Hello,

We sell laboratory equipment from a catalogue, mostly to university and company labs. They keep asking for a robot that carries samples and small apparatus from bench to bench. Please design a column mobile manipulator: an arm on a column, on a base with mecanum wheels. We expect to sell 100 a year.

It must handle 2.5 kg and grip things 25 to 45 mm wide. Benches and instrument bays lie anywhere from 600 to 1,200 mm above the floor. The arm must reach in level, 750 mm beyond the robot's front edge, where a bay is only 250 mm high. Customers will fit their own tools, so it must end in an ISO 9409-1-31.5-4-M5 flange.

Aisles are 700 mm wide. The robot must turn on the spot there with its arm stowed inside its own outline. It may stand 1,850 mm high and weigh 55 kg, so that two people can lift it. It should travel at 0.8 m/s with the arm stowed and run 8 hours on a charge, with electrics of the 48 V class. Floors are smooth and indoors, with steps of 2 mm at joints, and it must park on ramps of 4 degrees.

A stop or a loss of power must not let the arm or its load drop. No cable may hang outside. The robot must notice people and obstacles, see its work, and show bystanders what it is doing.

This is a premium product: function comes first, but we don't want to pay for tooling that 100 a year can't carry. We have a general machine, sheet-metal and assembly shop with printers, and suppliers for forgings, castings, mouldings, stampings, extrusions, gears, circuit boards and coatings.

Regards

---

**Reaching in level**

The hard requirement is the bay: 750 mm deep, 250 mm high, at any height from 600 to 1,200 mm. A shoulder fixed at 900 mm is the simplest layout. At either end of the range its wrist sits 300 mm above or below the shoulder, 706 mm out, so the arm slopes at 23 degrees. A 108 mm pipe at that slope jams in a 250 mm bay after about 310 mm. So the shoulder must travel.

The arm is 1,107 mm long from the shoulder axis to the finger tips: links of 281, 275 and 275 mm, then wrist and gripper. Level, its grip point lies 875 mm beyond the base's front edge. Stowed, it hangs straight down inside the column. That sets the column's height: the shoulder parks at 1,404 mm, and the tips end at 297 mm, just above the 272 mm deck. A lift of 900 mm brings the shoulder down to 504 mm. With camera and display on top, the robot stands 1,640 mm high.

The slot in the column is 141 mm wide for the 108 mm arm. At the very top of the lift the arm can only leave sloping down; level work begins at about 1,350 mm and below.

**The lift**

The arm with its 2.5 kg and the carriage comes to about 18.3 kg, so the lift needs 18.3 × 9.81 = 180 N. A screw is the alternative to a belt, but a 20 mm steel screw 1.2 m long weighs 3 kg, high up in a machine that is short of weight. The belt weighs 0.17 kg. It is 15 mm wide, with a steel cord and 5 mm pitch, and a geared 150 W servo gives 300 N continuously and 700 N at peak. To hold the carriage, its brake needs 180 × 0.0191 / 25 = 0.14 N m at the motor, ahead of the 25:1 gearbox; its torque isn't specified yet.

The level arm also twists the carriage with about 100 N m. Four blocks on two size 15 rails, 170 mm apart in height, take this as 100 / 0.17 = 590 N on each pair. The mast is a hollow 120 × 40 mm extrusion that stands with its wide side in the plane of that moment.

**Staying upright**

Turning in a 700 mm aisle limits the wheels. With axles 280 mm apart, the wheels' outer corners sweep a circle just under 600 mm. This wheelbase is short: I estimate that at full level reach with 2.5 kg the centre of mass lies only 8 mm inside the front axle. Axles at 232 mm from the middle would cure that, but would sweep about 740 mm. So I keep the short wheelbase and put four ball castors there instead, 92 mm beyond the axles and 9 mm off the floor. At the foot of a 4 degree ramp the ground there is already 92 × tan 4° = 6.4 mm high, and with a 2 mm step 8.4 mm; castors at 4 mm would touch it first and unload the wheels. The 8 kg battery fills the rear as ballast.

The robot tilts atan(9/92) = 5.6 degrees before it meets the castors. With the arm high I estimate its centre of mass at 670 mm, so this moves it 670 × sin 5.6° = 65 mm forward. The castors catch it only if it is then less than halfway from the axle to them, 46 mm; further on, it swings over them. From 8 mm inside the axle it comes to 57 mm and isn't caught. So the controller ends the reach at the 750 mm asked for. That draws about 12 kg of arm and load back by 125 mm and the centre of mass by 12 × 125 / 65 = 23 mm, to 31 mm inside the axle. From there it comes to 34 mm and is caught.

Mecanum wheels steer only while all four press on the floor. A rigid chassis would lift one on a 2 mm step, so the rear axle rocks 1 degree each way on a pin, which allows 6 mm between left and right. Two rubber buffers centre it with 37 N m a degree.

Each 152 mm wheel has eight rubber rollers at 45 degrees. Its 100 W gear motor turns at 750 degrees/s, which is 1.0 m/s. The four brakes of 2.5 N m hold 4 × 2.5 / 0.076 = 132 N; a 4 degree ramp asks for about 45 N.

**Seven joints with the cable inside**

Seven joints let the arm choose its elbow position around shelves. All share one design: a frameless motor, a strain-wave reducer, a crossed-roller bearing, a spring-applied brake and a driver board, all round a hollow shaft. The bus of eight wires runs through a tube of 8 mm bore in each joint.

Worst cases, with all that lies beyond the joint stretched out level:

- Shoulder pitch: 2.5 × 9.81 × 1.083 = 27 N m from the payload and about 64 N m from the links, 91 in all. The size 25 joint gives 100 N m continuously and 160 at peak. Its brake holds 1.2 × 161 = 193 N m.
- Shoulder roll, upper pitch and elbow: up to about 53 N m, against 60 from size 20.
- Forearm roll, wrist pitch and tool roll: up to about 12 N m, against 14 from size 17.

The links are 108 mm pipe. The tubes are bored out to a 1.5 mm wall, where 91 N m causes 91,000 / 13,200 = 7 MPa. Quarter bends set the links side by side, so the upper pitch, elbow and wrist pitch joints each sit in the end of a bend and the outside stays smooth. The seams between links carry radial screws and a retaining compound, which takes out the play and parts when warmed.

In the gripper one worm drives both fingers. Its lead angle, atan(1/17) = 3.4 degrees, holds the grip without power. The pads stand parallel at about 35 mm; at 25 and 45 mm they are about 4 degrees off. Over a 44 mm pad that makes 3 mm, more than 4 mm of rubber can take up evenly, so the pads then press mainly near one end.

**Making 100 a year**

At this volume most pieces must come from programs, not tools. Chassis, skirt, axles and the column's shell are 5052 sheet, cut by laser, and bent or rolled where they aren't flat; bent parts keep one thickness and open flanges. Most joint parts are turned from 6061. The bends (500 a year), shoulder and wrist tee are sand cast in A356 with walls from 3.2 mm, and only their ends are machined. The mast justifies an extrusion die, because the profile then brings its own lands and screw ports. Rollers, at 3,200 a year, are the one piece with a mould. Display housing, camera hood, finger tips and the stop button's two seats are printed in PETG.

Motors, reducers, bearings, rails, battery, scanners, camera, display and safety relay are bought.

**Putting it together and getting back in**

Mast and posts go on the chassis plate, then the lift drive, axles, castors and electronics, and then the deck. Rails, belt and shoulder follow. The arm grows link by link, with a spare turn of cable in each but the wrist, so that the plugs are made before their seams close; the wrist's own plug is reached through the opening under its end cover. Column skin, stop button, head, skirt and wheels come last; the button's nut is turned through the arm's slot. Each of the four skirt pieces comes off alone; the front apron opens to the fuses and the rear one to the battery.

In a stop, the brakes of arm and lift close at once and the wheels ramp down; after 1 s the contactors open.

**Check against the brief**

- Payload 2.5 kg: met on joint torque: with the reach ended at 750 mm, 91 − 12 × 9.81 × 0.125 = 76 of 100 N m at the shoulder; the link masses are estimates. At full reach it has only 8 mm to spare, and the castors wouldn't catch it; so the controller ends the reach at the 750 mm asked for, where I estimate 31 mm. Whether it stays on its wheels there is to be tested; the castors are there to catch it if not.
- Level reach 750 mm from 600 to 1,200 mm: met, 750 mm as limited, of the 875 mm that the arm could go; the level pipe takes 108 of the bay's 250 mm. To draw back those 125 mm, the first link slopes at acos((281 − 125)/281) = 56 degrees outside the bay, up to the high bays and down to the low ones.
- Grip 25 to 45 mm: **missed**. The opening covers it, but to bear evenly the pads must swivel on pins in the finger tips. The pins' place, the pads' stops and the opening that is left between thicker pads have to be worked out; holding is then to be tested.
- Tool flange: met, four M5 on a 31.5 mm circle, with a 40 mm register and a 20 mm centring bore.
- Turning in 700 mm: met, just under 600 mm. Stowed arm: inside the column.
- Height 1,850 mm: met, 1,640 mm.
- Mass 55 kg: **missed**. The estimate is about 63 kg. For lifting, the 8 kg battery must come out first: 63 − 8 = 55 kg, with nothing to spare, so the finished robot must be weighed. Does that suit the buyer?
- Speed 0.8 m/s stowed: met, 1.0 m/s.
- 8 hours: 44.4 V × 31 Ah = 1,376 Wh allows 172 W on average; to be tested.
- 48 V class: met, with a 44.4 V pack.
- 2 mm steps: met forwards, by rocking axle and castor clearance; sideways, on the small rollers, to be tested. Parking on 4 degrees: met with the arm stowed, 132 N against 45 N; with the arm out it may lean on to the free-rolling castors, so on ramps the controller keeps the arm stowed. Driving on to such a ramp: the castors, at 9 mm, clear the 8.4 mm at its foot; to be tested.
- Nothing drops: the joints' brakes hold 193, 97 and 61 N m against 91, 53 and 12, and the worm holds the grip; to be tested. For the lift it isn't shown until a brake well above 0.14 N m is specified.
- No outside cables: met, all run inside base, column and arm.
- Sensing and display: two scanners, a depth camera and a display are fitted; coverage is to be tested. Seeing into a bay: **missed**. Under the roof of even the highest bay, at 1,450 mm, the camera at 1,613 mm sees only 250 × 89 / 163 = 137 mm deep, so a second one is needed at the gripper; how its images get back through the arm is still to be worked out, as the CAN bus is too slow for them. The scanners report only to the computer; to stop for people reliably, safety-rated ones must act on the safety relay.
- Cost: not costed; the mast's die, the rollers' mould and the casting patterns must be priced against 100 a year.

I accept none of these weak spots as it stands. With the arm out, the controller limits driving to 0.15 m/s, at any reach up to 750 mm: that speed can lift the centre of mass by 0.15² / (2 × 9.81) = 0.0011 m, or 1.1 mm, and to pass over the castors it has to rise (31² − 34² + 58²) / (2 × 670) = 2.4 mm. I estimate that a power loss at 1 m/s and full reach would tip the robot over. Software alone can't guard against that: a safety-rated speed monitor, with a switch that senses the stowed arm, must stop the wheels above that limit. Still to be worked out are the wheel signals that it reads, the switch's place, and a guard on the reach limit, since beyond it the castors don't catch the robot. The model below has neither the monitor with its switch, nor that guard, nor the swivelling pads, the gripper's camera and the safety-rated scanners, and can't be released without them. The shoulder may swing to its full 60 degrees above level only with the lift lowered by 300 mm. The stop button stands on the column's left side, 1,100 mm above the floor and clear of the arm and the mast inside; on the deck, at about 300 mm, one would have to bend down to it. A printed seat on each side of the round skin gives it a flat to be clamped on.

design.py (build123d, millimetres) builds the pieces and their assembly, and ends with product, the parts list, where each made piece names the folder of its shop programs. Its other words: bodies: what moves as one, the first standing still; joins: how the copies of a body hold; joints: a tree, each at 0 in the pose drawn; flexible: thin and springy; stops: copies that meet at the end of a range; couples: gears, screws, belts and cables; rolls: how it runs on the floor; cables: drawn only; order: each copy with the way it comes from, and how far; show: about six seconds of the product at work; along: threaded on before the wire is fixed; bends: pressed aside as the other moves; yearly: how many are made in a year; spec: the ratings, loads, sizes and flows of such a product; drives: what moves each axis; tools: tool points with their payload. Part 1 of 5:

FILE: design.py
"""Column mobile manipulator: four mecanum wheels, a belt lift inside a slotted column, a seven-axis arm and a gripper."""

from math import acos, asin, atan, atan2, cos, degrees, hypot, pi, radians, sin, sqrt, tan
from typing import NamedTuple

from build123d import *


STANCE = -90  # the robot faces -y; its pieces are laid out with +x forward and +y to its left, and then turned so far

# ---- Base. The origin lies on the floor under the column's axis.
BASE_R, BASE_FLAT = 254, 200  # a round with two flats
DECK_Z, DECK_T = 272, 3
SKIRT_Z, SKIRT_T, SIDE_T, SKIRT_SEAM = 30, 2, 2.5, 0.4
ARCH_Z, ARCH_R, ARCH_ANGLE = 160, 104, 40  # the wheel arch runs out in a quarter round about this bearing
HAND_SLOT, HAND_SLOT_Z = (110, 20), 235
SKIRT_FLANGE = 24
SHELF_R, SHELF_END, SHELF_SCREW, SHELF_EAR = 245, 50, (240, 22), 18  # the screw by radius and bearing
CHASSIS_Z, CHASSIS_T, CHASSIS_R, CHASSIS_FLAT = ARCH_Z + SKIRT_T, 6, 250, 194
CHASSIS_TOP = CHASSIS_Z + CHASSIS_T
SKIRT_SCREW = (45, 185)
POSTS = [(x, y) for x in (-70, 95) for y in (-56, 56)]
POST_D, POST_L = 14, DECK_Z - DECK_T - CHASSIS_TOP
SCANNERS, SCANNER_D, SCANNER_H, SCANNER_PCD = [(138, -147), (-138, 147)], 72, 33, 56
STOP_Z, STOP_COLLAR, STOP_HEAD, PANEL_HOLE = 1100, 60, 38, 22.3  # IEC 60947-5-1 panel hole
STOP_SEAT, STOP_BACKING, STOP_LEAD = 2, (36, 3), (0, 120)  # the stop button is on the column's left; its lead passes the deck here
SWITCH_AT = (76, 168)
CHARGE_AT, RESET_AT, RELEASE_AT = (-55, 172), (-18, 177), (20, 177)  # beside the column
CASTOR_AT, CASTOR_CLEAR, CASTOR_D, CASTOR_H, CASTOR_BALL, CASTOR_STUD, CASTOR_POST_D = (232, 40), 9, 24, 20.5, 15.8, 10, 18
TRAY_X, TRAY_Y, TRAY_Z, TRAY_T, TRAY_FLANGE, TRAY_SCREW = 62, 132, 34, 1.5, 20, (45, 144)  # the tray slides out between the wheels
BATTERY_FRONT, BATTERY_R, BATTERY_W, BATTERY_H = -88, 246, 276, 90  # it fills the rear of the base, where it balances the arm
MAT, MAT_X, MAT_T, MAT_SQUEEZE = (100, 220), -150, 3, 0.6
BATTERY_Z = CHASSIS_TOP + MAT_T - MAT_SQUEEZE
STRAP_X, STRAP_W, STRAP_T, STRAP_FOOT, STRAP_SCREW = -125, 60, 1.5, 22, (18, 152)
COMPUTER, COMPUTER_Y, COMPUTER_SCREW = (112, 117, 40), 41, (45, 45)
CONVERTER, CONVERTER_Y, CONVERTER_SCREW = (74, 74, 32), -60, (28, 28)
RELAY, RELAY_AT, RELAY_SCREW = (99, 22.5, 114), (-8, 113), 40  # the safety relay
RELAY_SOCKETS = {"stop": (-5, 100), "reset": (5, 100), "contactor 1": (-5, 87), "contactor 2": (5, 87), "board": (-5, 74), "supply": (5, 60)}  # on its front, by y and z
CONTACTOR, CONTACTORS, CONTACTOR_SCREW, CONTACTOR_EAR, CONTACTOR_STUD, CONTACTOR_COIL = (37, 45, 60), [(120, 120), (162, 120)], 29, 4, (12, 8), -12
COMPUTER_SOCKETS = {"supply": (30, -49), "camera": (30, -33), "matrix": (30, -11), "low switch": (30, 3), "high switch": (30, 17),
                    "bus": (47, -45), "front scanner": (47, -27), "rear scanner": (47, -13)}
CONVERTER_SOCKETS, SOCKET_H = {"in": (28, 14), "out": (28, 28), "relay": (28, 0)}, 4
BATTERY_SOCKETS = {"supply": (BATTERY_FRONT + 6, 102, 65), "charge": (BATTERY_FRONT + 6, 102, 30), "switch": (BATTERY_FRONT + 6, 120, 14)}
POWER_BOARD, POWER_X, POWER_SCREW, POWER_LIFT, BOARD_T = (104, 156), 162, (46, 72), 8, 1.6
POWER_PLUGS = {**{name: (-34, 21 * k - 60.5) for k, name in enumerate(("arm", "front right", "rear right", "rear left", "front left", "lift"))},
               "bus": (-33, 62), "contactors": (15, 68), "battery": (33, 68), "converter": (44, 44), "relay": (42, 2), "release": (44, -16)}
GROMMETS, GROMMET_HOLE, GROMMET_BORE = [(54, -24), (54, 24), (62, 108)], 36, 30

# ---- Axles and wheels
AXLE_X, WHEEL_Y, WHEEL_R = 140, 174, 76
AXLE_Y, AXLE_W, AXLE_T, AXLE_BEND_R, AXLE_LOW, AXLE_TOP = 130, 132, 6, 9, 37, 134
AXLE_GAP = CHASSIS_Z - AXLE_TOP
TIE_D, TIE_X, TIE_ZS = 8, 56, (64, 108)
AXLE_SPACER, AXLE_WINDOW, AXLE_SLOT = (45, 85), (70, 36), 18
PIVOT_Z, PIVOT_D, PIVOT_BUSH, PIVOT_BLOCK, PIVOT_SCREW = 147, 10, 12, (80, 80, AXLE_GAP - 0.7), (28, 30)
LUG, LUG_X, LUG_SCREW = (12, 50, 25), 47.25, 17
BUFFER_Y, BUFFER_D, BUFFER_H, AXLE_ROCK = 98, 30, 30, 1  # two buffers, each squeezed by 2, centre the rear axle with 37 N m a degree
MOTOR_D, MOTOR_PILOT, MOTOR_PCD, SHAFT_D, KEY_W, KEYWAY_TO = 60, 40, 52, 14, 5, 9.3  # face of a size 60 planetary gearbox
WHEEL_MOTOR_L, LIFT_MOTOR_L, SHAFT_COLLAR = 120, 140, 12
ROLLERS, ROLLER_CIRCLE, ROLLER_L, ROLLER_END_R = 8, 60.5, 79.6, 9.7
ROLLER_AXLE_D, ROLLER_AXLE_L, CORE_D, CORE_BORE, ROLLER_FLOAT = 6, 82, 12, 7, 0.4
ROLLER_BUSH_D, ROLLER_BUSH_L, ROLLER_WASHER_T = 8, 8, 1  # the bush's flange is as wide as the core, and as thick as the washer that it runs on
LUG_SPAN = ROLLER_AXLE_L + 2 * ROLLER_WASHER_T
STAR_Z, STAR_T, STAR_HOLE, STAR_PCD, STAR_LUG_R, STAR_ROOT = 38, 3, 36, 45, 5, 43  # STAR_Z: outer face from the wheel's middle
HUB_D, HUB_WAIST, HUB_RECESS, HUB_SEAT, HUB_WASHER_T = 54, 40, 32, 32, 3

# ---- Column and head
COLUMN_R, SKIN_T, TOP_Z = 156, 1.2, 1590
PANEL_X, PANEL_Y, PANEL_T, PANEL_BACK, PANEL_TOP = 135, 95, 1.5, 85, 1456
SLOT_W, SLOT_LOW, SLOT_HIGH = 141, 283, 1408
STRIP_HOLE, STRIP_X, STRIP_Z, STRIP_PITCH, STRIP_HOLES = (9, 4.5), 99, 297, 100, 12
FLOOR_SCREW_X, TOP_SCREW_X = 96, 112  # through the panel's flanges
RIB_T, RIB_R, RIB_INNER, RIB_ZS, RIB_END = 8, COLUMN_R - SKIN_T - 0.2, 142, (758, 1461), 47
RIB_SCREW_X, RIB_SCREW_Y = (-40, 10), -141
SKIN_SCREW_FRONT, SKIN_SCREW_REAR = 54, 150  # bearings from +x
CAP_T, CAP_X, CAP_SCREWS = 4, 122, [(-144, 0), (0, 144), (70, -75), (70, 75)]
TOP_PLATE_Z = TOP_Z - CAP_T - RIB_T
HEAD_X, HEAD_Y, HEAD_Z, CHEEK_EDGE = 146, 125, 1450, 1.7
WINDOW, MATRIX, MATRIX_SCREW = (244, 134, 2), (240, 120, 14), (108, 50)
HOOD_Y, HOOD_BACK, HOOD_H, HOOD_NOSE, HOOD_NOSE_R, HOOD_CORNER, HOOD_WALL = 95, 87, 50, (146, 26), 24, 16, 3
HOOD_SCREW, HOOD_CABLE = (104, 40), (106, 0)
CAMERA, CAMERA_AT, CAMERA_TILT, CAMERA_SCREW = (90, 25, 25), (140, 27), 10, 22.5
CAMERA_RECESS, CAMERA_FLARE = (96, 26), 35

# ---- Lift
MAST_X, MAST_FACE, MAST_W, MAST_D, MAST_WALL, MAST_WEB, MAST_LAND = -15, -90, 120, 40, 3, 2.2, 6
MAST_L, MAST_PORT, MAST_PORT_DEPTH = TOP_PLATE_Z - CHASSIS_TOP, (53, 13), 21
MAST_Y = MAST_FACE - MAST_D / 2
MAST_PORTS = [(MAST_X + i * MAST_PORT[0], MAST_Y + j * MAST_PORT[1]) for i in (-1, 1) for j in (-1, 1)]
MAST_DUCT, MAST_HOLE = (60, 24), 14  # a USB-C plug passes the holes
RAIL_X, RAIL_Z, RAIL_L, RAIL_W, RAIL_H, RAIL_PITCH, RAIL_HOLES = 40, 386, 1140, 15, 12.5, 60, 19  # size 15 profile rail
RAIL_SCREWS = [(RAIL_L - RAIL_PITCH * (RAIL_HOLES - 1)) / 2 + RAIL_PITCH * k for k in range(RAIL_HOLES)]
BLOCK_W, BLOCK_L, BLOCK_H, BLOCK_SCREW, BLOCK_TAP, BLOCK_Z = 34, 57, 24, 26, 6, 85
CARRIAGE_T, CARRIAGE_H, CARRIAGE_PCD = 10, 228, 102
CARRIAGE_Y = MAST_FACE + BLOCK_H + CARRIAGE_T  # its front face
LIFT_TRAVEL = 900
PULLEY_TEETH, BELT_PITCH, BELT_W, BELT_T, PULLEY_D, BELT_Y = 24, 5, 15, 1.8, 37, -78  # HTD 5M
PULLEY_Z, IDLER_Z, IDLER_BORE, IDLER_W, IDLER_SHIM, IDLER_TAKE_UP = 222, 1546, 15, 18, 1, 4
BRIDGE, BRIDGE_GAP, BRIDGE_LEG, BRIDGE_T, BRIDGE_SCREW, JACK_L = (100, 30, 30), 47, 12, 8, 42, 35
LIFT_FACE, LIFT_BRACKET, LIFT_BRACKET_T, LIFT_BEND_R, LIFT_FOOT_SCREWS = -46, (92, 62, 86), 6, 9, [(x, y) for x in (-38, 38) for y in (26, 52)]
CLAMP, CLAMP_X, CLAMP_SCREW, CLAMP_COVER_T = (36, 80, 20), -23, 28, 2.5
END_STOP_D, END_STOP_H = 20, 18
SENSOR, SENSOR_Y, SENSOR_SCREW, SENSOR_OUT = (8, 38, 20), -96, 5, 12  # a switch lies so far beyond the middle of a rail block at the lift's end
CHAIN_X, CHAIN_W, CHAIN_H, CHAIN_R, CHAIN_Y, CHAIN_FIXED_Z, CHAIN_DROP = 56, 16, 14, 18, -86, 860, 92

# ---- Arm
SHOULDER, SLOPE = (46, 0, 1404), 38  # the first link points so far below the level
TUBE_L = 155  # all three tubes
ARM_D, BEND_R, SEAM = 108, 60, 0.5
SPIGOT_D, SPIGOT_L, SPIGOT_SCREW_Z, SPIGOT_PLAY = 98, 10, 5.5, 0.1
CAST_WALL, COLLAR_L, COLLAR_STOCK = 3.2, 13, 1.5
TUBE_BORE, TUBE_RELIEF, RING_BORE = 95, 105, 88
J1_Y, BARREL_D, BARREL_END, NECK_D, NECK_BORE, NECK_L = -46, 128, 54, 84, 74, 66
TOOL_Y, TEE_END, BRANCH_D, BRANCH_L, BRANCH_SPIGOT, COVER_H = 125, 53, 90, 80, 83, 12
LINK_1, LINK_2 = NECK_L + TUBE_L + BEND_R, TUBE_L + 2 * BEND_R  # from axis to axis; the forearm is as long as the second link
RADIAL = (45, 135, 225, 315)


class Size(NamedTuple):
    """One size of joint module. z = 0 is the seam between its two links, and the output faces +z."""

    spigot: float  # what the link slides over
    flange: float  # motor housing's flange and its bolt circle
    flange_pcd: float
    bore: float  # crossed-roller bearing, 8 wide and 16 larger outside
    spline: float  # circular spline: diameter, thickness, seat, bolt circle
    spline_t: float
    spline_z: float
    spline_pcd: float
    teeth: float  # flexspline: diameter, length, bolt circle
    cup: float
    cup_pcd: float
    stator: float  # frameless motor: outside, bore, length, magnet ring's bore
    stator_bore: float
    stator_l: float
    drum: float
    screw: float
    screws: int  # in each of the circles of cup, spline and flange
    lengths: tuple  # screws of cup, spline, flange, end shield and board
    ratio: int
    brake: float  # its length

    spline_front = property(lambda s: s.spline_z + s.spline_t)
    nose_z = property(lambda s: s.spline_front - s.cup)
    nose = property(lambda s: s.cup_pcd + 2 * s.screw + 2)
    stator_back = property(lambda s: STATOR_Z - s.stator_l)
    barrel = property(lambda s: s.stator + 4 * s.screw)
    barrel_pcd = property(lambda s: (s.stator + s.barrel) / 2)
    barrel_end = property(lambda s: s.stator_back - 2)
    shield_back = property(lambda s: s.barrel_end - SHIELD_T)
    rear_bearing = property(lambda s: s.shield_back + 2)
    brake_back = property(lambda s: s.shield_back - s.brake)
    board_z = property(lambda s: s.brake_back - BOARD_LIFT)
    lead_r = property(lambda s: max(20, s.stator_bore / 2 + 2))


# ---- Joint modules
ROLLER_BEARING_Z, ROLLER_BEARING_W, ROLLER_BEARING_RING, BEARING_SHIM_T = -3.3, 8, 16, 0.2
HOUSING_BACK, LOCK_RING_Z, RECESS_Z, FLANGE_BACK, WEB_BACK, STATOR_Z = -13, -15.8, -16.5, -19.5, -22, -23
RECESS_WALL, LOCK_PITCH, LOCK_RELIEF, SEAT_OVER = 11, 0.75, 1.3, 0.01  # k5 seats for the bearings
JOURNAL, JOURNAL_OUTSIDE, JOURNAL_W, SHAFT_END, SHAFT_BORE, SHAFT_FLAT = 15, 24, 5, 14, 11, 6.4  # ball bearing 6802
CUP_PILOT, CUP_BOSS_T, OUTPUT_CAP_T, CABLE_TUBE, CABLE_SEAT, CABLE_BORE = 18, 2.5, 3, 10, 9.5, 8
GLUE_GAP, LEAD_HOLE, FLANGE_POCKET = 0.02, 5, (80, 65, 3)  # the pocket: outside, inside, floor
SHIELD_T, BRAKE_D, BRAKE_PCD, BOARD_LIFT, DRIVER_D, DRIVER_HOLE, LEAD_ANGLE = 4.5, 48, 42, 6, 52, 12, 180
DRIVER_NOSE, DRIVER_CORNER = 35, 12  # the board reaches so far toward +x, for its plugs
DRIVER_PLUGS, BRAKE_PADS, PLUG_H = {"in": (23.5, 14), "out": (23.5, -14)}, (0, -22.5), 9
OUTPUT_RING_D, MOTOR_RING, RING_FACE, MOTOR_RING_FACE = 29, (36, 30.4), 4.7, 4.4  # the magnet faces lie so far behind the brake; the motor's ring runs under the taller chip
WAVE_WASHER_GAP, TUBE_BUSH_L, FELT = 0.7, 6, (18, 9.7, 1)  # the felt grips the cable tube, and is squeezed to 0.7
TUBE_JOURNAL, TUBE_JOURNAL_L = CABLE_TUBE - 0.04, 14  # the cable tube is turned for its bush and its encoder ring
COUPLER, COUPLER_X, COUPLER_SOCKET = (9, 30, 10), 14, 8
PHASE_PADS = [(-21.6, y) for y in (8.4, 0, -8.4)]
SIZE_25 = Size(118, 113, 105, 80, 85, 10, 8, 75, 63.5, 24, 34, 76, 46, 22, 34, 4, 12, (10, 20, 14, 12, 30), 160, 17)
SIZE_20 = Size(SPIGOT_D, 92, 84, 60, 70, 7.5, 6, 62, 50.8, 21.5, 27, 60, 36, 18, 26, 3, 12, (8, 16, 12, 10, 25), 160, 12)
SIZE_17 = Size(SPIGOT_D, 79, 73, 50, 60, 6.5, 6.5, 54, 43.2, 20, 23, 50, 30, 14, 22, 2.5, 6, (8, 14, 12, 10, 25), 100, 12)
SIZE_TOOL = SIZE_17._replace(spigot=BRANCH_SPIGOT)
TOOL_FLANGE_D, TOOL_FLANGE_Z, TOOL_PCD, TOOL_PILOT, TOOL_DOWEL_D, TOOL_DOWEL_DEPTH, TOOL_HUB_D = 40, 22, 31.5, 20, 5, 7, 72  # ISO 9409-1-31.5-4-M5
TOOL_DOWEL_L, TOOL_DOWEL_LAND, TOOL_DOWEL_WAIST = 10, 1.5, 4  # a diamond pin

# ---- Gripper. z runs along the tool from the last seam, and x points up.
HAND_D, HAND_BORE, HAND_L, HAND_SIDE, HAND_CHAMFER, HAND_SLOPE = 80, 74, 118, 32, 62, (76, 109)
ADAPTER_T, ADAPTER_DISH, ADAPTER_FLOOR, ADAPTER_BORE = 8.5, 62, 4.5, 17  # the bus plug passes the bore
ADAPTER_SCREW_Z, ADAPTER_SCREWS = TOOL_FLANGE_Z + 4.3, (45, 135, 225, 300)  # one stands off the square, so that the gripper goes on one way only
WORM_X, KNUCKLE_Z, WORM_D, WORM_TEETH, WORM_WHEEL_W = -14, 96, 17, 30, 8  # module 1, one start
KNUCKLE_Y = (WORM_D + WORM_TEETH) / 2
GRIP_FACE, GRIP_WALL, GRIP_MOTOR_D, GRIP_MOTOR_L, GRIP_MOTOR_PILOT, GRIP_MOTOR_PCD, NOSE_POST = 73, 3, 32, 45, 20, 26, (108, 9)
GRIP_MOTOR_PILOT_H, WORM_SHIM, WORM_END_PLAY = 2, (18, 6.2), 0.05  # the shim behind the worm: outside and bore
GRIP_DRIVER, GRIP_DRIVER_X, GRIP_DRIVER_SCREW, GRIP_DRIVER_EAR = (20, 36, 12), 14, 14.5, 3
FINGER_H, KNUCKLE_H, KNUCKLE_R, FINGER_SHOULDER, FINGER_L, FINGER_PIN, DRIVE_PIN, DRIVE_PIN_X = 34, 20, 10, 23, 52, 5, 3, 9
FINGER_INNER, FINGER_OUTER, TIP_ANGLE, TIP_L, TIP_END, BLADE, TIP_SCREW_U, PAD_T = 9.5, -6, 8, 48, 6.5, (24, 4), 18, 4
THRUST_BEARING, GRIP_RANGE, HEEL = (6, 12, 4.5), (-2, 21), (4, 8)  # the heel lies on the body from and to so far outside the knuckle

# ---- Metric screws: pitch, clearance hole, key, and the heads (diameter, height)
PITCH = {2.5: 0.45, 3: 0.5, 4: 0.7, 5: 0.8, 6: 1}
CLEAR = {2.5: 2.9, 3: 3.4, 4: 4.5, 5: 5.5, 6: 6.6}
CAP_HEAD = {2.5: (4.5, 2.5, 2), 3: (5.5, 3, 2.5), 4: (7, 4, 3), 5: (8.5, 5, 4), 6: (10, 6, 5)}
BUTTON_HEAD = {3: (5.7, 1.65, 2), 4: (7.6, 2.2, 2.5), 5: (9.5, 2.75, 3)}
SUNK_KEY, SUNK_HEAD, SUNK_BY = {3: 2, 4: 2.5, 5: 3, 6: 4}, 2.24, 0.1

UP, DOWN, LEFT, RIGHT, FRONT, REAR = (0, 0, 1), (0, 0, -1), (0, 1, 0), (0, -1, 0), (1, 0, 0), (-1, 0, 0)


# ======== Sketches and holes that many pieces use
def polar(r, angle):
    return r * cos(radians(angle)), r * sin(radians(angle))


def corners(x, y):
    return [(i * x, j * y) for i in (-1, 1) for j in (-1, 1)]


def half_section(*points):
    """Half section of a round piece on the XZ plane, from corners (diameter, z) or (diameter, z, chamfer)."""
    spots, outline = [Vector(p[0] / 2, p[1]) for p in points], []
    for k, point in enumerate(points):
        here, neighbours = spots[k], (spots[k - 1], spots[(k + 1) % len(spots)])
        outline += [here + (other - here).normalized() * point[2] for other in neighbours] if len(point) > 2 else [here]
    with BuildSketch(Plane.XZ) as section:
        with BuildLine():
            Polyline(*outline, close=True)
        make_face()
    return section.sketch


def ring_section(outside, bore, z0, z1, edge=0.0):
    """Half section of a plain ring, or of a disc if the bore is 0."""
    out, inner = (edge,) if edge else (), (edge,) if edge and bore else ()
    return half_section((bore, z0, *inner), (outside, z0, *out), (outside, z1, *out), (bore, z1, *inner))


class Fold(NamedTuple):
    """A bent sheet whose middle follows the path, with that inside radius."""

    plane: Plane
    path: list
    thickness: float
    radius: float


def both_sides(*half):
    return [(-u, v) for u, v in reversed(half)] + list(half)


def bent_section(plane, path, thickness, radius):
    with BuildSketch(plane) as section:
        with BuildLine() as line:
            FilletPolyline(*path, radius=radius + thickness / 2)
            offset(line.line, thickness / 2, side=Side.BOTH, kind=Kind.INTERSECTION, closed=True)
        make_face()
        for end, before in ((path[0], path[1]), (path[-1], path[-2])):
            way = (Vector(end) - Vector(before)).normalized()
            with Locations(Location(end, degrees(atan2(way.Y, way.X)))):
                Rectangle(thickness, 1.2 * thickness, align=(Align.MIN, Align.CENTER), mode=Mode.SUBTRACT)
    return section.sketch


def facing(point, way):
    """The mouth of a hole or the seat of a screw, with z pointing out of the work."""
    return Location(Plane(point, z_dir=way))


def on_face(points, z, way=UP):
    return [facing((x, y, z), way) for x, y in points]


def bolt_circle(d, count, z, way=UP, start=0):
    return on_face([polar(d / 2, start + 360 * k / count) for k in range(count)], z, way)


def round_about(d, z, angles=RADIAL):
    return [facing((*polar(d / 2, a), z), (*polar(1, a), 0)) for a in angles]


def cut(spots, *outline):
    """Takes the solid of this outline (diameter, z) out of the piece that is being built, at each spot."""
    tool = Solid.revolve(Face(Wire.make_polygon([(d / 2, 0, z) for d, z in outline])), 360, Axis.Z)
    add([spot * tool for spot in spots], mode=Mode.SUBTRACT)


def drill(spots, d, depth, above=0.0):
    cut(spots, (0, above), (d, above), (d, -depth), (0, -depth))


def countersink(spots, d, depth, above=0.5):
    """Clearance hole with a 90 degree seat for ISO 10642."""
    head = SUNK_HEAD * d + 2 * SUNK_BY
    cut(spots, (0, above), (head + 2 * above, above), (CLEAR[d], (CLEAR[d] - head) / 2), (CLEAR[d], -depth), (0, -depth))


def counterbore(spots, d, head, depth, above):
    """Clearance hole under the spot, and room for the head above it."""
    cut(spots, (0, above), (head, above), (head, 0), (CLEAR[d], 0), (CLEAR[d], -depth), (0, -depth))


def tap(spots, d, engaged):
    """Blind thread for a screw that goes in so far: run-out for the tap, and the drill's point."""
    thread, core = engaged + 1.5 * PITCH[d] + 0.1, d - PITCH[d]
    floor = thread + 1.5 * PITCH[d] + 0.1
    cut(spots, (0, 0.5), (d, 0.5), (d, -thread), (core, -thread), (core, -floor), (0, -floor - core * 0.18))


def base_outline(r, flat):
    with BuildSketch() as outline:
        Circle(r)
        Rectangle(2 * r, 2 * flat, mode=Mode.INTERSECT)
    return outline.sketch


def female(d, spots, depth):
    """The tapped holes of a bought unit."""
    return [{"male": False, "d": d, "pitch": PITCH[d], "from": list(s.position), "to": list((s * Pos(0, 0, -depth)).position)} for s in spots]


# ======== Base
APRON_END = degrees(asin((BASE_FLAT - SKIRT_T) / (BASE_R - SKIRT_T)))  # where apron and side panel meet
SIDE_X = (BASE_R - SKIRT_T) * cos(radians(APRON_END)) - SKIRT_SEAM
SHELF_FEET = corners(*polar(*SHELF_SCREW))  # the last two are the front apron's
ARCH_U = BASE_R * sin(radians(APRON_END - ARCH_ANGLE))
LIFT_FOOT = [(MAST_X + x, LIFT_FACE - LIFT_BRACKET_T + y) for x, y in LIFT_FOOT_SCREWS]
STRAP_FEET = [(STRAP_X + x, y) for x, y in corners(*STRAP_SCREW)]
CONTACTOR_FEET = [(x, y + side * CONTACTOR_SCREW) for x, y in CONTACTORS for side in (-1, 1)]
POWER_FEET = [(POWER_X + x, y) for x, y in corners(*POWER_SCREW)]
SPACER_FEET = [(AXLE_X + x, y) for x, y in corners(*AXLE_SPACER)]
LUG_FEET = [(x - AXLE_X, y) for x, y in corners(LUG_X, LUG_SCREW)]
PANEL_HOLES = (SWITCH_AT, CHARGE_AT, RESET_AT, RELEASE_AT)
MAST_WINDOW = (MAST_X, (MAST_FACE - MAST_D + MAST_FACE + BLOCK_H) / 2)  # mast and belt pass here


def make_chassis_plate():
    """Carries the mast and the battery; the axles and the tray hang under it."""
    with BuildPart() as plate:
        with BuildSketch():
            add(base_outline(CHASSIS_R, CHASSIS_FLAT))
            with Locations(*GROMMETS):
                Circle(GROMMET_HOLE / 2, mode=Mode.SUBTRACT)
            with Locations((MAST_X, MAST_Y)):
                SlotOverall(*MAST_DUCT, mode=Mode.SUBTRACT)
            with Locations((MAT_X, -62), (MAT_X, 62)):
                RectangleRounded(90, 36, 12, mode=Mode.SUBTRACT)
            with Locations((POWER_X, 0)):
                RectangleRounded(64, 120, 12, mode=Mode.SUBTRACT)
        extrude(amount=CHASSIS_T)
        drill(on_face(MAST_PORTS + SPACER_FEET, CHASSIS_T), CLEAR[6], CHASSIS_T)
        drill(on_face(POSTS, CHASSIS_T), CLEAR[5], CHASSIS_T)
        countersink(on_face(LUG_FEET, CHASSIS_T), 5, CHASSIS_T)
        countersink(on_face(corners(*CASTOR_AT), CHASSIS_T), 6, CHASSIS_T)
        drill(on_face(LIFT_FOOT + STRAP_FEET, CHASSIS_T), 5, CHASSIS_T)
        drill(on_face(corners(*SKIRT_SCREW) + corners(*TRAY_SCREW) + SHELF_FEET + CONTACTOR_FEET, CHASSIS_T), 4, CHASSIS_T)
        drill(on_face(POWER_FEET, CHASSIS_T), 3, CHASSIS_T)
    return plate.part


def make_deck():
    with BuildPart() as deck:
        with BuildSketch():
            add(base_outline(BASE_R, BASE_FLAT))
            with Locations(MAST_WINDOW):
                RectangleRounded(MAST_W + 2, MAST_D + BLOCK_H + 2, 3, mode=Mode.SUBTRACT)
            with Locations(STOP_LEAD):
                Circle(MAST_HOLE / 2, mode=Mode.SUBTRACT)
            with Locations(*PANEL_HOLES):
                Circle(PANEL_HOLE / 2, mode=Mode.SUBTRACT)
            with Locations(*SCANNERS):
                Circle(7, mode=Mode.SUBTRACT)
                with PolarLocations(SCANNER_PCD / 2, 3):
                    Circle(CLEAR[3] / 2, mode=Mode.SUBTRACT)
            with Locations(*POSTS):
                Circle(CLEAR[5] / 2, mode=Mode.SUBTRACT)
        extrude(amount=DECK_T)
    return deck.part


def make_apron():
    """Rolled front or rear of the skirt, and the door to the fuses or the battery; z = 0 is the floor."""
    with BuildPart() as apron:
        revolve(ring_section(2 * BASE_R, 2 * (BASE_R - SKIRT_T), SKIRT_Z, DECK_Z - DECK_T).rotate(Axis.Z, -APRON_END), Axis.Z, 2 * APRON_END)
        for side in (1, -1):
            with BuildSketch(Plane((0, 0, 0), x_dir=(*polar(1, side * (ARCH_ANGLE + 90)), 0), z_dir=(*polar(side, side * ARCH_ANGLE), 0))):
                with Locations((ARCH_U + ARCH_R, ARCH_Z - ARCH_R - ARCH_R)):
                    RectangleRounded(4 * ARCH_R, 4 * ARCH_R, ARCH_R)
            extrude(amount=side * (BASE_R + 5), mode=Mode.SUBTRACT)
    return apron.part


def make_apron_shelf():
    """Welded inside an apron, it lies under the chassis plate; its two screws are reached through the wheel arches."""
    outside = BASE_R - SKIRT_T
    with BuildPart() as shelf:
        with BuildSketch():
            Circle(outside)
            Circle(SHELF_R, mode=Mode.SUBTRACT)
            Polygon((0, 0), polar(2 * outside, -SHELF_END), polar(2 * outside, SHELF_END), align=None, mode=Mode.INTERSECT)
            with Locations(*SHELF_FEET[2:]):
                Circle(SHELF_EAR / 2)
                Circle(CLEAR[4] / 2, mode=Mode.SUBTRACT)
        extrude(amount=SKIRT_T)
    return shelf.part


SIDE_FOLD = Fold(Plane.YZ, [(BASE_FLAT - SIDE_T / 2, DECK_Z - DECK_T), (BASE_FLAT - SIDE_T / 2, CHASSIS_Z - SIDE_T / 2), (BASE_FLAT - SKIRT_FLANGE, CHASSIS_Z - SIDE_T / 2)], SIDE_T, 3)


def make_side_panel():
    """Flat side of the skirt, with the hand slot. Its flange lies under the chassis plate, and is screwed on from between the wheels."""
    with BuildPart() as panel:
        extrude(bent_section(*SIDE_FOLD), SIDE_X, both=True)
        with BuildSketch(Plane.XZ.offset(-BASE_FLAT)):
            with Locations((0, HAND_SLOT_Z)):
                SlotOverall(*HAND_SLOT)
        extrude(amount=SIDE_T, mode=Mode.SUBTRACT)
        drill(on_face(corners(*SKIRT_SCREW)[1::2], CHASSIS_Z), CLEAR[4], SIDE_T)
    return panel.part


def make_post():
    with BuildPart() as post:
        revolve(ring_section(POST_D, 0, 0, POST_L, 0.5), Axis.Z)
        tap([facing((0, 0, 0), DOWN), facing((0, 0, POST_L), UP)], 5, 10)
    return post.part


CASTOR_POST_L = CHASSIS_Z - CASTOR_CLEAR - CASTOR_H


def make_castor_post():
    """Carries a ball castor just clear of the floor."""
    with BuildPart() as post:
        revolve(ring_section(CASTOR_POST_D, 0, 0, CASTOR_POST_L, 0.5), Axis.Z)
        tap([facing((0, 0, 0), DOWN), facing((0, 0, CASTOR_POST_L), UP)], 6, CASTOR_STUD + SUNK_BY)
    return post.part


TRAY_FOLD = Fold(Plane.YZ, both_sides((TRAY_Y - TRAY_T / 2, TRAY_Z + TRAY_T / 2), (TRAY_Y - TRAY_T / 2, CHASSIS_Z - TRAY_T / 2), (TRAY_Y + TRAY_FLANGE, CHASSIS_Z - TRAY_T / 2)), TRAY_T, TRAY_T)
RELAY_FEET = [(-RELAY_SCREW, 0), (RELAY_SCREW, 0)]
TRAY_FEET = ([(x, COMPUTER_Y + y) for x, y in corners(*COMPUTER_SCREW)] + [(x, CONVERTER_Y + y) for x, y in corners(*CONVERTER_SCREW)]
             + [(RELAY_AT[0] + x, RELAY_AT[1]) for x, _ in RELAY_FEET])


def make_tray():
    """Hangs between the axles, and holds the computer, the converter and the safety relay; both ends are open to the air."""
    with BuildPart() as tray:
        extrude(bent_section(*TRAY_FOLD), TRAY_X, both=True)
        drill(on_face(corners(*TRAY_SCREW), CHASSIS_Z), CLEAR[4], TRAY_T)
        drill(on_face(TRAY_FEET, TRAY_Z + TRAY_T), CLEAR[4], TRAY_T)
    return tray.part


def make_battery_mat():
    with BuildPart() as mat:
        with BuildSketch():
            RectangleRounded(*MAT, 8)
        extrude(amount=MAT_T)
    return mat.part


STRAP_SIDE = BATTERY_W / 2 + 0.5 + STRAP_T / 2
STRAP_FOLD = Fold(Plane.YZ, both_sides((STRAP_SIDE, BATTERY_Z - CHASSIS_TOP + BATTERY_H + STRAP_T / 2), (STRAP_SIDE, STRAP_T / 2), (STRAP_SIDE + STRAP_FOOT, STRAP_T / 2)), STRAP_T, STRAP_T)


def make_battery_strap():
    """Draws the battery down into its mat."""
    with BuildPart() as strap:
        extrude(bent_section(*STRAP_FOLD), STRAP_W / 2, both=True)
        drill(on_face(corners(*STRAP_SCREW), STRAP_T), CLEAR[5], STRAP_T)
    return strap.part


AXLE_FOLD = Fold(Plane.YZ, both_sides((AXLE_Y - AXLE_T / 2, AXLE_TOP - AXLE_T / 2), (AXLE_Y - AXLE_T / 2, AXLE_LOW)), AXLE_T, AXLE_BEND_R)


TIES, TIE_L = [(x, z) for x in (-TIE_X, TIE_X) for z in TIE_ZS], 2 * (AXLE_Y - AXLE_T)
TIE_SCREWS = [facing((x, way[1] * AXLE_Y, z), way) for way in (LEFT, RIGHT) for x, z in TIES]


def make_axle(rocking=False):
    """One bent beam with a motor face at each end; z = 0 is the floor."""
    with BuildPart() as axle:
        extrude(bent_section(*AXLE_FOLD), AXLE_W / 2, both=True)
        for way in (LEFT, RIGHT):
            face = facing((0, way[1] * AXLE_Y, WHEEL_R), way)
            drill([face], MOTOR_PILOT + 0.2, AXLE_T)
            countersink([face * spot for spot in bolt_circle(MOTOR_PCD, 4, 0, start=45)], 5, AXLE_T)
        drill(TIE_SCREWS, CLEAR[4], AXLE_T)
        with Locations((0, 0, WHEEL_R)):  # the motors' shafts come up through these slots
            Box(AXLE_SLOT, 2 * AXLE_Y, WHEEL_R, align=(Align.CENTER, Align.CENTER, Align.MAX), mode=Mode.SUBTRACT)
        if rocking:
            drill(on_face(corners(*PIVOT_SCREW), AXLE_TOP), CLEAR[6], AXLE_T)
            drill(on_face([(0, -BUFFER_Y), (0, BUFFER_Y)], AXLE_TOP), 6, AXLE_T)
        else:
            with BuildSketch(Plane.XY.offset(AXLE_TOP)):
                with Locations((0, -52), (0, 52)):
                    SlotOverall(*AXLE_WINDOW)
            extrude(amount=-AXLE_T, mode=Mode.SUBTRACT)
            drill(on_face(corners(*AXLE_SPACER), AXLE_TOP), 6, AXLE_T)
    return axle.part


def make_axle_tie():
    """Holds a beam's two motor faces parallel under the wheels' loads."""
    with BuildPart() as tie:
        revolve(ring_section(TIE_D, 0, 0, TIE_L, 0.5), Axis.Z)
        tap([facing((0, 0, 0), DOWN), facing((0, 0, TIE_L), UP)], 4, 8)
    return tie.part


def make_axle_spacer():
    with BuildPart() as spacer:
        revolve(ring_section(16, CLEAR[6], 0, AXLE_GAP, 0.5), Axis.Z)
    return spacer.part


def make_pivot_block():
    """Stands on the rear axle, and swings on the pivot pin in two flanged bushes, until one of its top edges meets the chassis plate."""
    length, width, height = PIVOT_BLOCK
    with BuildPart() as block:
        Box(length, width, height, align=(Align.CENTER, Align.CENTER, Align.MIN))
        drill([facing((length / 2, 0, PIVOT_Z - AXLE_TOP), FRONT)], PIVOT_BUSH, length)
        tap(on_face(corners(*PIVOT_SCREW), 0, DOWN), 6, 10)
    return block.part


def make_pivot_lug():
    """Hangs under the chassis plate; z = 0 is its top."""
    thick, width, height = LUG
    with BuildPart() as lug:
        Box(thick, width, height, align=(Align.CENTER, Align.CENTER, Align.MAX))
        drill([facing((thick / 2, 0, PIVOT_Z - CHASSIS_Z), FRONT)], PIVOT_D, thick)
        tap(on_face([(0, -LUG_SCREW), (0, LUG_SCREW)], 0), 5, 10)
    return lug.part


PIN_HALF, CLIP_GROOVE, CLIP_T = LUG_X + LUG[0] / 2 + 0.1, 8, 1  # DIN 6799 size 8


def make_pivot_pin():
    d, end, groove = PIVOT_D - 0.04, PIN_HALF + 3.5, PIN_HALF + CLIP_T + 0.1
    half = [(d, PIN_HALF), (CLIP_GROOVE, PIN_HALF), (CLIP_GROOVE, groove), (d, groove), (d, end, 0.6), (0, end)]
    with BuildPart() as pin:
        revolve(half_section(*half, *[(p[0], -p[1], *p[2:]) for p in reversed(half)]), Axis.Z)
    return pin.part


# ======== Mecanum wheel, about the z axis, with +z outward. hand is 1 at the front left and the rear right, -1 at the others.
STAR_CORNER = LUG_SPAN / 2 * sqrt(2) - STAR_Z + STAR_T  # where the inner faces of plate and lug meet
STAR_TANGENT = STAR_T * tan(radians(22.5))
STAR_BEND = STAR_CORNER - STAR_TANGENT  # the bend begins here
STAR_LUG = (LUG_SPAN / 2 / sqrt(2) - STAR_CORNER) * sqrt(2) - STAR_TANGENT  # from the bend's end to the axle


def star_outline(hand):
    """The flat part of a wheel plate: a saw tooth for each roller, up to the start of its bend."""
    inner, outer = ROLLER_CIRCLE - STAR_LUG_R, ROLLER_CIRCLE + STAR_LUG_R
    tooth = [(outer, STAR_BEND - 4), (outer, STAR_BEND), (inner, STAR_BEND), (inner, STAR_BEND - 1.5), (STAR_ROOT, STAR_BEND - 2.5)]
    points = [Vector(*p).rotate(Axis.Z, 360 * k / ROLLERS) for k in range(ROLLERS) for p in tooth]
    with BuildSketch() as star:
        Polygon(*[(p.X, hand * p.Y) for p in points][::hand], align=None)
        Circle(STAR_HOLE / 2, mode=Mode.SUBTRACT)
    return star.sketch


def roller_place(hand, k):
    return Rot(0, 0, 360 * k / ROLLERS) * Pos(ROLLER_CIRCLE, 0, 0) * Rot(-45 * hand, 0, 0)


def make_wheel_lug(hand):
    """The bend and the lug of one tooth."""
    bend = Axis((0, hand * STAR_BEND, STAR_Z - 2 * STAR_T), (-hand, 0, 0))
    with BuildPart() as lug:
        with BuildSketch(Plane.XZ.offset(-hand * STAR_BEND)):
            with Locations((ROLLER_CIRCLE, STAR_Z - STAR_T / 2)):
                Rectangle(2 * STAR_LUG_R, STAR_T)
        revolve(axis=bend, revolution_arc=45)
        with BuildSketch(Plane(roller_place(hand, 0)).offset(LUG_SPAN / 2)):
            with Locations((0, -hand * STAR_LUG / 2)):
                Rectangle(2 * STAR_LUG_R, STAR_LUG)
            Circle(STAR_LUG_R)
            Circle(CLEAR[4] / 2, mode=Mode.SUBTRACT)
        extrude(amount=STAR_T)
    return lug.part


def make_wheel_plate(hand):
    lug = make_wheel_lug(hand)
    with BuildPart() as plate:
        extrude(Pos(0, 0, STAR_Z) * star_outline(hand), STAR_T, dir=DOWN)
        with PolarLocations(0, ROLLERS):
            add(lug)
        countersink(bolt_circle(STAR_PCD, 4, STAR_Z, start=45), 3, STAR_T)
    return plate.part


def make_wheel_hub():
    seat, neck = STAR_Z - STAR_T, STAR_Z - STAR_T - 10
    outside = [(STAR_HOLE - 0.2, STAR_Z, 0.4), (STAR_HOLE - 0.2, seat), (HUB_D, seat, 0.5), (HUB_D, neck), (HUB_WAIST, neck)]
    with BuildPart() as hub:
        revolve(half_section(*outside, *[(p[0], -p[1], *p[2:]) for p in reversed(outside)], (SHAFT_D, -STAR_Z, 0.5),
                             (SHAFT_D, HUB_SEAT - STAR_Z), (HUB_RECESS, HUB_SEAT - STAR_Z), (HUB_RECESS, STAR_Z, 0.4)), Axis.Z)
        with Locations((0, 0, -STAR_Z)):  # DIN 6885 keyway
            Box(KEYWAY_TO, KEY_W, HUB_SEAT, align=(Align.MIN, Align.CENTER, Align.MIN), mode=Mode.SUBTRACT)
        tap(bolt_circle(STAR_PCD, 4, seat, start=45) + bolt_circle(STAR_PCD, 4, -seat, DOWN, 45), 3, 5)
    return hub.part


def make_roller():
    """A barrel whose crown, set at 45 degrees, lies on the wheel's circle."""
    half = ROLLER_L / 2
    with BuildPart() as roller:
        with BuildSketch(Plane.XZ):
            with BuildLine():
                Polyline((ROLLER_END_R, half), (CORE_D / 2, half), (CORE_D / 2, -half), (ROLLER_END_R, -half))
                ThreePointArc((ROLLER_END_R, -half), (WHEEL_R - ROLLER_CIRCLE, 0), (ROLLER_END_R, half))
            make_face()
        revolve(axis=Axis.Z)
        fillet(roller.edges().filter_by(GeomType.CIRCLE).filter_by(lambda e: abs(e.radius - ROLLER_END_R) < 0.01), 3)  # clears the plates
    return roller.part


CORE_L = ROLLER_AXLE_L - 2 * ROLLER_WASHER_T - ROLLER_FLOAT


def make_roller_core():
    """A flanged bush in each end takes the load and the thrust."""
    half = CORE_L / 2
    end = [(CORE_BORE, half - ROLLER_BUSH_L), (ROLLER_BUSH_D, half - ROLLER_BUSH_L), (ROLLER_BUSH_D, half, 0.3), (CORE_D, half)]
    with BuildPart() as core:
        revolve(half_section(*end, *[(p[0], -p[1], *p[2:]) for p in reversed(end)]), Axis.Z)
    return core.part


def make_roller_axle():
    """Its ends are drawn against two hardened washers, which spread the screws' pull over the lugs."""
    half = ROLLER_AXLE_L / 2
    with BuildPart() as axle:
        revolve(ring_section(ROLLER_AXLE_D, 0, -half, half, 0.15), Axis.Z)
        tap([facing((0, 0, half), UP), facing((0, 0, -half), DOWN)], 4, 10 - STAR_T - ROLLER_WASHER_T)
    return axle.part


# ======== Column. Its pieces lie about the column's axis.
SKIN_GAP = degrees(asin((PANEL_Y + 0.3) / (COLUMN_R - SKIN_T)))  # the skin ends at this bearing, against the panel's flanges
FRONT_SCREWS, REAR_SCREWS = (SKIN_SCREW_FRONT, -SKIN_SCREW_FRONT), (SKIN_SCREW_REAR, -SKIN_SCREW_REAR)
FLOOR_SCREW_Z, TOP_SCREW_Z = DECK_Z + RIB_T / 2, TOP_PLATE_Z + RIB_T / 2
SKIN_SCREWS = [(FLOOR_SCREW_Z, REAR_SCREWS), (RIB_ZS[0], FRONT_SCREWS + REAR_SCREWS), (RIB_ZS[1], REAR_SCREWS), (TOP_SCREW_Z, REAR_SCREWS)]
CHEEK_SCREW_ZS, CHEEK_SEAT_R = (RIB_ZS[1], TOP_SCREW_Z), 165


def flange_spots(x, y, z):
    return [facing((x, way[1] * y, z), way) for way in (LEFT, RIGHT)]


def rib_spots(z):
    return [facing((x, RIB_SCREW_Y, z), RIGHT) for x in RIB_SCREW_X]


def make_column_skin():
    with BuildPart() as skin:
        revolve(ring_section(2 * COLUMN_R, 2 * (COLUMN_R - SKIN_T), DECK_Z, TOP_Z).rotate(Axis.Z, SKIN_GAP), Axis.Z, 360 - 2 * SKIN_GAP)
        for z, angles in SKIN_SCREWS + [(z, FRONT_SCREWS) for z in CHEEK_SCREW_ZS]:
            drill(round_about(2 * COLUMN_R, z, angles), CLEAR[3], 2 * SKIN_T)
        drill([facing((0, COLUMN_R, STOP_Z), LEFT)], PANEL_HOLE, 2 * SKIN_T, above=1)
    return skin.part


def make_stop_seat():
    """Lies on the round skin, and gives the stop button's collar a flat."""
    with BuildPart() as seat:
        revolve(ring_section(STOP_COLLAR, PANEL_HOLE, COLUMN_R - 5, COLUMN_R + STOP_SEAT).rotate(Axis.X, -90), Axis.Y)
        Cylinder(COLUMN_R, 2 * STOP_COLLAR, mode=Mode.SUBTRACT)
    return seat.part


def make_stop_backing():
    """Lies inside the round skin, and gives the stop button's nut a flat."""
    (outside, thick), inside = STOP_BACKING, COLUMN_R - SKIN_T
    with BuildPart() as backing:
        revolve(ring_section(outside, PANEL_HOLE, inside - thick, COLUMN_R).rotate(Axis.X, -90), Axis.Y)
        Cylinder(inside, 2 * STOP_COLLAR, mode=Mode.INTERSECT)
    return backing.part


PANEL_SPOTS = flange_spots(FLOOR_SCREW_X, PANEL_Y, FLOOR_SCREW_Z) + flange_spots(TOP_SCREW_X, PANEL_Y, TOP_SCREW_Z)
PANEL_FOLD = Fold(Plane.XY.offset(DECK_Z), [(x, y) for y, x in both_sides((PANEL_Y - PANEL_T / 2, PANEL_X - PANEL_T / 2), (PANEL_Y - PANEL_T / 2, PANEL_BACK))], PANEL_T, 2)


def make_front_panel():
    """A channel with the arm's slot in its web; behind the display only the flanges go on."""
    with BuildPart() as panel:
        extrude(bent_section(*PANEL_FOLD), TOP_Z - CAP_T - DECK_Z, dir=UP)
        with Locations((CAP_X, 0, PANEL_TOP)):
            Box(PANEL_X, 2 * COLUMN_R, TOP_Z, align=(Align.MIN, Align.CENTER, Align.MIN), mode=Mode.SUBTRACT)
        with BuildSketch(Plane.YZ.offset(PANEL_X)):
            with Locations((0, (SLOT_LOW + SLOT_HIGH) / 2)):
                SlotOverall(SLOT_HIGH - SLOT_LOW, SLOT_W, rotation=90)
        extrude(amount=-PANEL_T, mode=Mode.SUBTRACT)
        with BuildSketch(Plane.XZ):
            with Locations(*[(STRIP_X, STRIP_Z + STRIP_PITCH * k) for k in range(STRIP_HOLES)]):
                SlotOverall(*STRIP_HOLE)
        extrude(amount=PANEL_Y, both=True, mode=Mode.SUBTRACT)
        drill(PANEL_SPOTS, CLEAR[3], PANEL_T)
    return panel.part


def end_plate_outline(ears):
    """Fills the skin, with a tongue between the panel's flanges; ears reach forward outside the flanges."""
    with BuildSketch() as outline:
        Circle(RIB_R)
        with Locations((102 if ears else PANEL_BACK - 1, 0)):
            Rectangle(COLUMN_R, 2 * COLUMN_R, align=(Align.MIN, Align.CENTER), mode=Mode.SUBTRACT)
        with Locations((PANEL_BACK - 1, 0)):
            Rectangle(COLUMN_R, 2 * (PANEL_Y + 7), align=(Align.MIN, Align.CENTER), mode=Mode.SUBTRACT)
        Rectangle(CAP_X if ears else PANEL_X - PANEL_T - 2.5, 2 * (PANEL_Y - PANEL_T), align=(Align.MIN, Align.CENTER))
    return outline.sketch


def screw_notches():
    """Room for the heads of the two screws that draw a rib against the back of the mast."""
    with BuildSketch() as notches:
        with Locations(*[(x, RIB_SCREW_Y) for x in RIB_SCREW_X]):
            Rectangle(10, 20, align=(Align.CENTER, Align.MAX))
    return notches.sketch


def make_floor_plate():
    with BuildPart() as plate:
        with BuildSketch():
            add(end_plate_outline(False))
            add(screw_notches(), mode=Mode.SUBTRACT)
            with Locations(MAST_WINDOW):
                RectangleRounded(MAST_W + 1, MAST_D + BLOCK_H, 3, mode=Mode.SUBTRACT)
            with Locations((-8, 0)):  # the fingers of the stowed arm hang here
                RectangleRounded(250, 92, 30, mode=Mode.SUBTRACT)
            with Locations((0, 98)):
                RectangleRounded(150, 72, 35, mode=Mode.SUBTRACT)
        extrude(amount=RIB_T)
        countersink(on_face(POSTS, RIB_T), 5, RIB_T)
        drill(rib_spots(RIB_T / 2), CLEAR[4], 13)
        tap(round_about(2 * RIB_R, RIB_T / 2, REAR_SCREWS), 3, 6.6)
        tap(flange_spots(FLOOR_SCREW_X, PANEL_Y - PANEL_T, RIB_T / 2), 3, 8 - PANEL_T)
    return plate.part


def make_rib():
    """A hoop on the back of the mast that keeps the skin round; it is open in front for the arm."""
    with BuildPart() as rib:
        with BuildSketch():
            Circle(RIB_R)
            with BuildSketch(mode=Mode.SUBTRACT):
                Circle(RIB_INNER)
                with Locations((0, MAST_FACE - MAST_D)):
                    Rectangle(2 * RIB_R, RIB_R, align=(Align.CENTER, Align.MAX), mode=Mode.SUBTRACT)
            Polygon((0, 0), polar(2 * RIB_R, -RIB_END), polar(2 * RIB_R, RIB_END), align=None, mode=Mode.SUBTRACT)
            with Locations((MAST_X - MAST_W / 2 - 0.5, MAST_FACE - MAST_D)):  # mast and energy chain
                RectangleRounded(MAST_W + CHAIN_W + 7, MAST_D, 5, align=(Align.MIN, Align.MIN), mode=Mode.SUBTRACT)
            add(screw_notches(), mode=Mode.SUBTRACT)
        extrude(amount=RIB_T)
        drill(rib_spots(RIB_T / 2), CLEAR[4], 13)
        tap(round_about(2 * RIB_R, RIB_T / 2, FRONT_SCREWS + REAR_SCREWS), 3, 6.6)
    return rib.part


JACKS = [(MAST_X + side * (BRIDGE_GAP + BRIDGE_LEG) / 2, BELT_Y) for side in (-1, 1)]  # the screws that tension the belt


def make_top_plate():
    with BuildPart() as plate:
        with BuildSketch():
            add(end_plate_outline(True))
            with BuildSketch(mode=Mode.SUBTRACT) as window:  # a key reaches the idler bridge's screws through it
                Circle(RIB_INNER - 6)
                with Locations((58, BELT_Y + 10)):
                    Rectangle(2 * RIB_R, 2 * RIB_R, align=(Align.MAX, Align.MIN), mode=Mode.INTERSECT)
                Rectangle(HOOD_SCREW[0] + 9, 2 * HOOD_SCREW[1] + 24, align=(Align.MIN, Align.CENTER))  # the camera's cable and the hood's screws
                fillet(window.vertices().filter_by(lambda v: v.X < 100 or abs(v.Y) > 1), 8)
        extrude(amount=RIB_T)
        countersink(on_face(MAST_PORTS, RIB_T), 6, RIB_T)
        countersink(on_face(JACKS, RIB_T), 5, RIB_T)
        drill(on_face(CAP_SCREWS, RIB_T), 4, RIB_T)
        tap(round_about(2 * RIB_R, RIB_T / 2, FRONT_SCREWS + REAR_SCREWS), 3, 6.6)
        tap(flange_spots(TOP_SCREW_X, PANEL_Y - PANEL_T, RIB_T / 2), 3, 8 - PANEL_T)
    return plate.part


HOOD_FEET = [(HOOD_SCREW[0], side * HOOD_SCREW[1]) for side in (-1, 1)]


def make_top_cap():
    with BuildPart() as cap:
        with BuildSketch():
            Circle(RIB_R - 0.2)
            with Locations((CAP_X, 0)):
                Rectangle(COLUMN_R, 2 * COLUMN_R, align=(Align.MIN, Align.CENTER), mode=Mode.SUBTRACT)
            with Locations(HOOD_CABLE):
                Circle(MAST_HOLE / 2, mode=Mode.SUBTRACT)
        extrude(amount=CAP_T)
        countersink(on_face(CAP_SCREWS, CAP_T), 4, CAP_T)
        drill(on_face(HOOD_FEET, CAP_T), CLEAR[4], CAP_T)
    return cap.part


# ======== Head
HEAD_MIDDLE, MATRIX_BACK = (HEAD_Z + TOP_Z) / 2, HEAD_X - WINDOW[2] - MATRIX[2] - 1
MATRIX_SPOTS = [facing((MATRIX_BACK - 4, y, HEAD_MIDDLE + z), REAR) for y, z in corners(*MATRIX_SCREW)]

CAMERA_PLACE = Location(Plane((CAMERA_AT[0], 0, CAMERA_AT[1]), x_dir=LEFT, z_dir=(cos(radians(CAMERA_TILT)), 0, -sin(radians(CAMERA_TILT)))))
CAMERA_FEET = [(-CAMERA_SCREW, 0), (CAMERA_SCREW, 0)]


def make_display_housing():
    """Its cheeks run back from the display's edges until they touch the column."""
    r = COLUMN_R + CHEEK_EDGE
    touch = degrees(atan2(HEAD_Y, HEAD_X) + acos(r / hypot(HEAD_X, HEAD_Y)))
    with BuildPart() as housing:
        with BuildSketch(Plane.XY.offset(HEAD_Z)):
            Polygon((0, 0), polar(r, -touch), (HEAD_X, -HEAD_Y), (HEAD_X, HEAD_Y), polar(r, touch), align=None)
            with BuildSketch(mode=Mode.SUBTRACT):
                Circle(COLUMN_R + 0.2)
                with Locations((CAP_X + 1.5, 0)):
                    Rectangle(COLUMN_R, 2 * COLUMN_R, align=(Align.MIN, Align.CENTER), mode=Mode.SUBTRACT)
        extrude(amount=TOP_Z - HEAD_Z)
        fillet(housing.edges().filter_by(Axis.Z).group_by(Axis.X)[-1], 2.5)
        with Locations((0, 0, PANEL_TOP + 0.3)):  # the top of the front panel
            Box(PANEL_X + 0.3, 2 * PANEL_Y + 0.6, 20, align=(Align.MIN, Align.CENTER, Align.MAX), mode=Mode.SUBTRACT)
        for (width, height, _), back in ((WINDOW, HEAD_X - WINDOW[2]), (MATRIX, MATRIX_BACK), ((170, 96, 0), 0)):
            with BuildSketch(Plane.YZ.offset(back)):
                with Locations((0, HEAD_MIDDLE)):
                    Rectangle(width + 0.6, height + 0.6)
            extrude(amount=HEAD_X, mode=Mode.SUBTRACT)
        drill(MATRIX_SPOTS, CLEAR[3], 5)
        with Locations(*[(MATRIX_BACK - 4, y, HEAD_MIDDLE + z) for y, z in corners(MATRIX_SCREW[0] - 8, MATRIX_SCREW[1])]):  # room for the screws' heads
            Box(40, 24, 8, align=(Align.MAX, Align.CENTER, Align.CENTER), mode=Mode.SUBTRACT)
        for z in CHEEK_SCREW_ZS:
            counterbore(round_about(2 * CHEEK_SEAT_R, z, FRONT_SCREWS), 3, 6.2, 12, 10)
    return housing.part


def make_window():
    with BuildPart() as window:
        Box(*WINDOW, align=(Align.CENTER, Align.CENTER, Align.MIN))
    return window.part


def make_camera_hood():
    """Stands on the top cap, with its round nose over the display; z = 0 is its underside."""
    foot = (HOOD_NOSE[0] - 3, 0)
    with BuildPart() as hood:
        with BuildSketch(Plane.XZ):
            with BuildLine():
                top = FilletPolyline((HOOD_BACK, 0), (HOOD_BACK, HOOD_H), (HOOD_NOSE[0], HOOD_H), radius=HOOD_CORNER)
                nose = CenterArc(HOOD_NOSE, HOOD_NOSE_R, 90, -140)
                Polyline(nose @ 1, foot, top @ 0)
            make_face()
        extrude(amount=HOOD_Y, both=True)
        with BuildSketch(Plane.XZ):
            with Locations((HOOD_BACK + HOOD_WALL, HOOD_H - HOOD_WALL)):
                RectangleRounded(38, 2 * HOOD_H, HOOD_CORNER - HOOD_WALL, align=(Align.MIN, Align.MAX))
        extrude(amount=HOOD_Y - HOOD_WALL, both=True, mode=Mode.SUBTRACT)
        with BuildSketch():
            with Locations(*[(HOOD_BACK + 1, y) for _, y in HOOD_FEET]):
                Rectangle(42, 11, align=(Align.MIN, Align.CENTER))
        extrude(amount=12)
        drill(on_face(HOOD_FEET, 0, DOWN), 5, 8)  # heat-set inserts M4
        with BuildSketch(Plane(CAMERA_PLACE)):
            SlotOverall(CAMERA[0] + 1, CAMERA[1] + 1)
        extrude(amount=HOOD_H, mode=Mode.SUBTRACT)
        with BuildSketch(Plane(CAMERA_PLACE).offset(CAMERA[2] - 9)):
            SlotOverall(*CAMERA_RECESS)
        extrude(amount=HOOD_NOSE_R, taper=-CAMERA_FLARE, mode=Mode.SUBTRACT)
        counterbore([CAMERA_PLACE * spot for spot in on_face(CAMERA_FEET, -5, DOWN)], 3, 7, 6, HOOD_H)
        drill([CAMERA_PLACE], MAST_HOLE, 14)
    return hood.part


# ======== Lift
LIFT_LOW = SHOULDER[2] - LIFT_TRAVEL
END_STOPS = [(0, LIFT_LOW - CLAMP[1] / 2 - END_STOP_D / 2), (0, SHOULDER[2] + CLAMP[1] / 2 + END_STOP_D / 2),  # these meet the belt clamp
             *[(x, RAIL_Z - END_STOP_D / 2 - 0.5) for x in (-RAIL_X, RAIL_X)]]  # and these keep the blocks on the rails
SENSOR_ZS = (LIFT_LOW - BLOCK_Z - SENSOR_OUT, SHOULDER[2] + BLOCK_Z + SENSOR_OUT)
MAST_FRONT, MAST_REAR = MAST_X + MAST_W / 2, MAST_X - MAST_W / 2
CHAIN_FIXED_Y, CHAIN_SCREW_ZS = CHAIN_Y - 2 * CHAIN_R, (16, 26)
ARM_CABLE_Z, CAMERA_CABLE_Z, MATRIX_CABLE_Z, SENSOR_LEAD = CHAIN_FIXED_Z + 70, 1559, 1535, 24
MAST_HOLES = [(FRONT, z) for z in (ARM_CABLE_Z, CAMERA_CABLE_Z, MATRIX_CABLE_Z)] + [(REAR, z + SENSOR_LEAD) for z in SENSOR_ZS]  # for cables


def mast_section():
    """Hollow extrusion with lands for the rails, the idler and the ribs, and a screw port in each corner."""
    with BuildSketch() as section:
        RectangleRounded(MAST_W, MAST_D, 6)
        with BuildSketch(mode=Mode.SUBTRACT) as void:
            Rectangle(MAST_W - 2 * MAST_WALL, MAST_D - 2 * MAST_WEB)
            with Locations((-RAIL_X - 4, MAST_D / 2), (0, MAST_D / 2), (RAIL_X + 4, MAST_D / 2)):
                Rectangle(24, 2 * MAST_LAND, mode=Mode.SUBTRACT)
            with Locations(*[(x - MAST_X, -MAST_D / 2) for x in RIB_SCREW_X]):
                Rectangle(8, 2 * (MAST_LAND - 1), mode=Mode.SUBTRACT)
            with Locations(*corners(MAST_W / 2, MAST_D / 2)):
                Rectangle(25, 25, mode=Mode.SUBTRACT)
            fillet(void.vertices(), 1.2)
        with Locations(*corners(*MAST_PORT)):
            Circle((6 - PITCH[6]) / 2, mode=Mode.SUBTRACT)
    return section.sketch
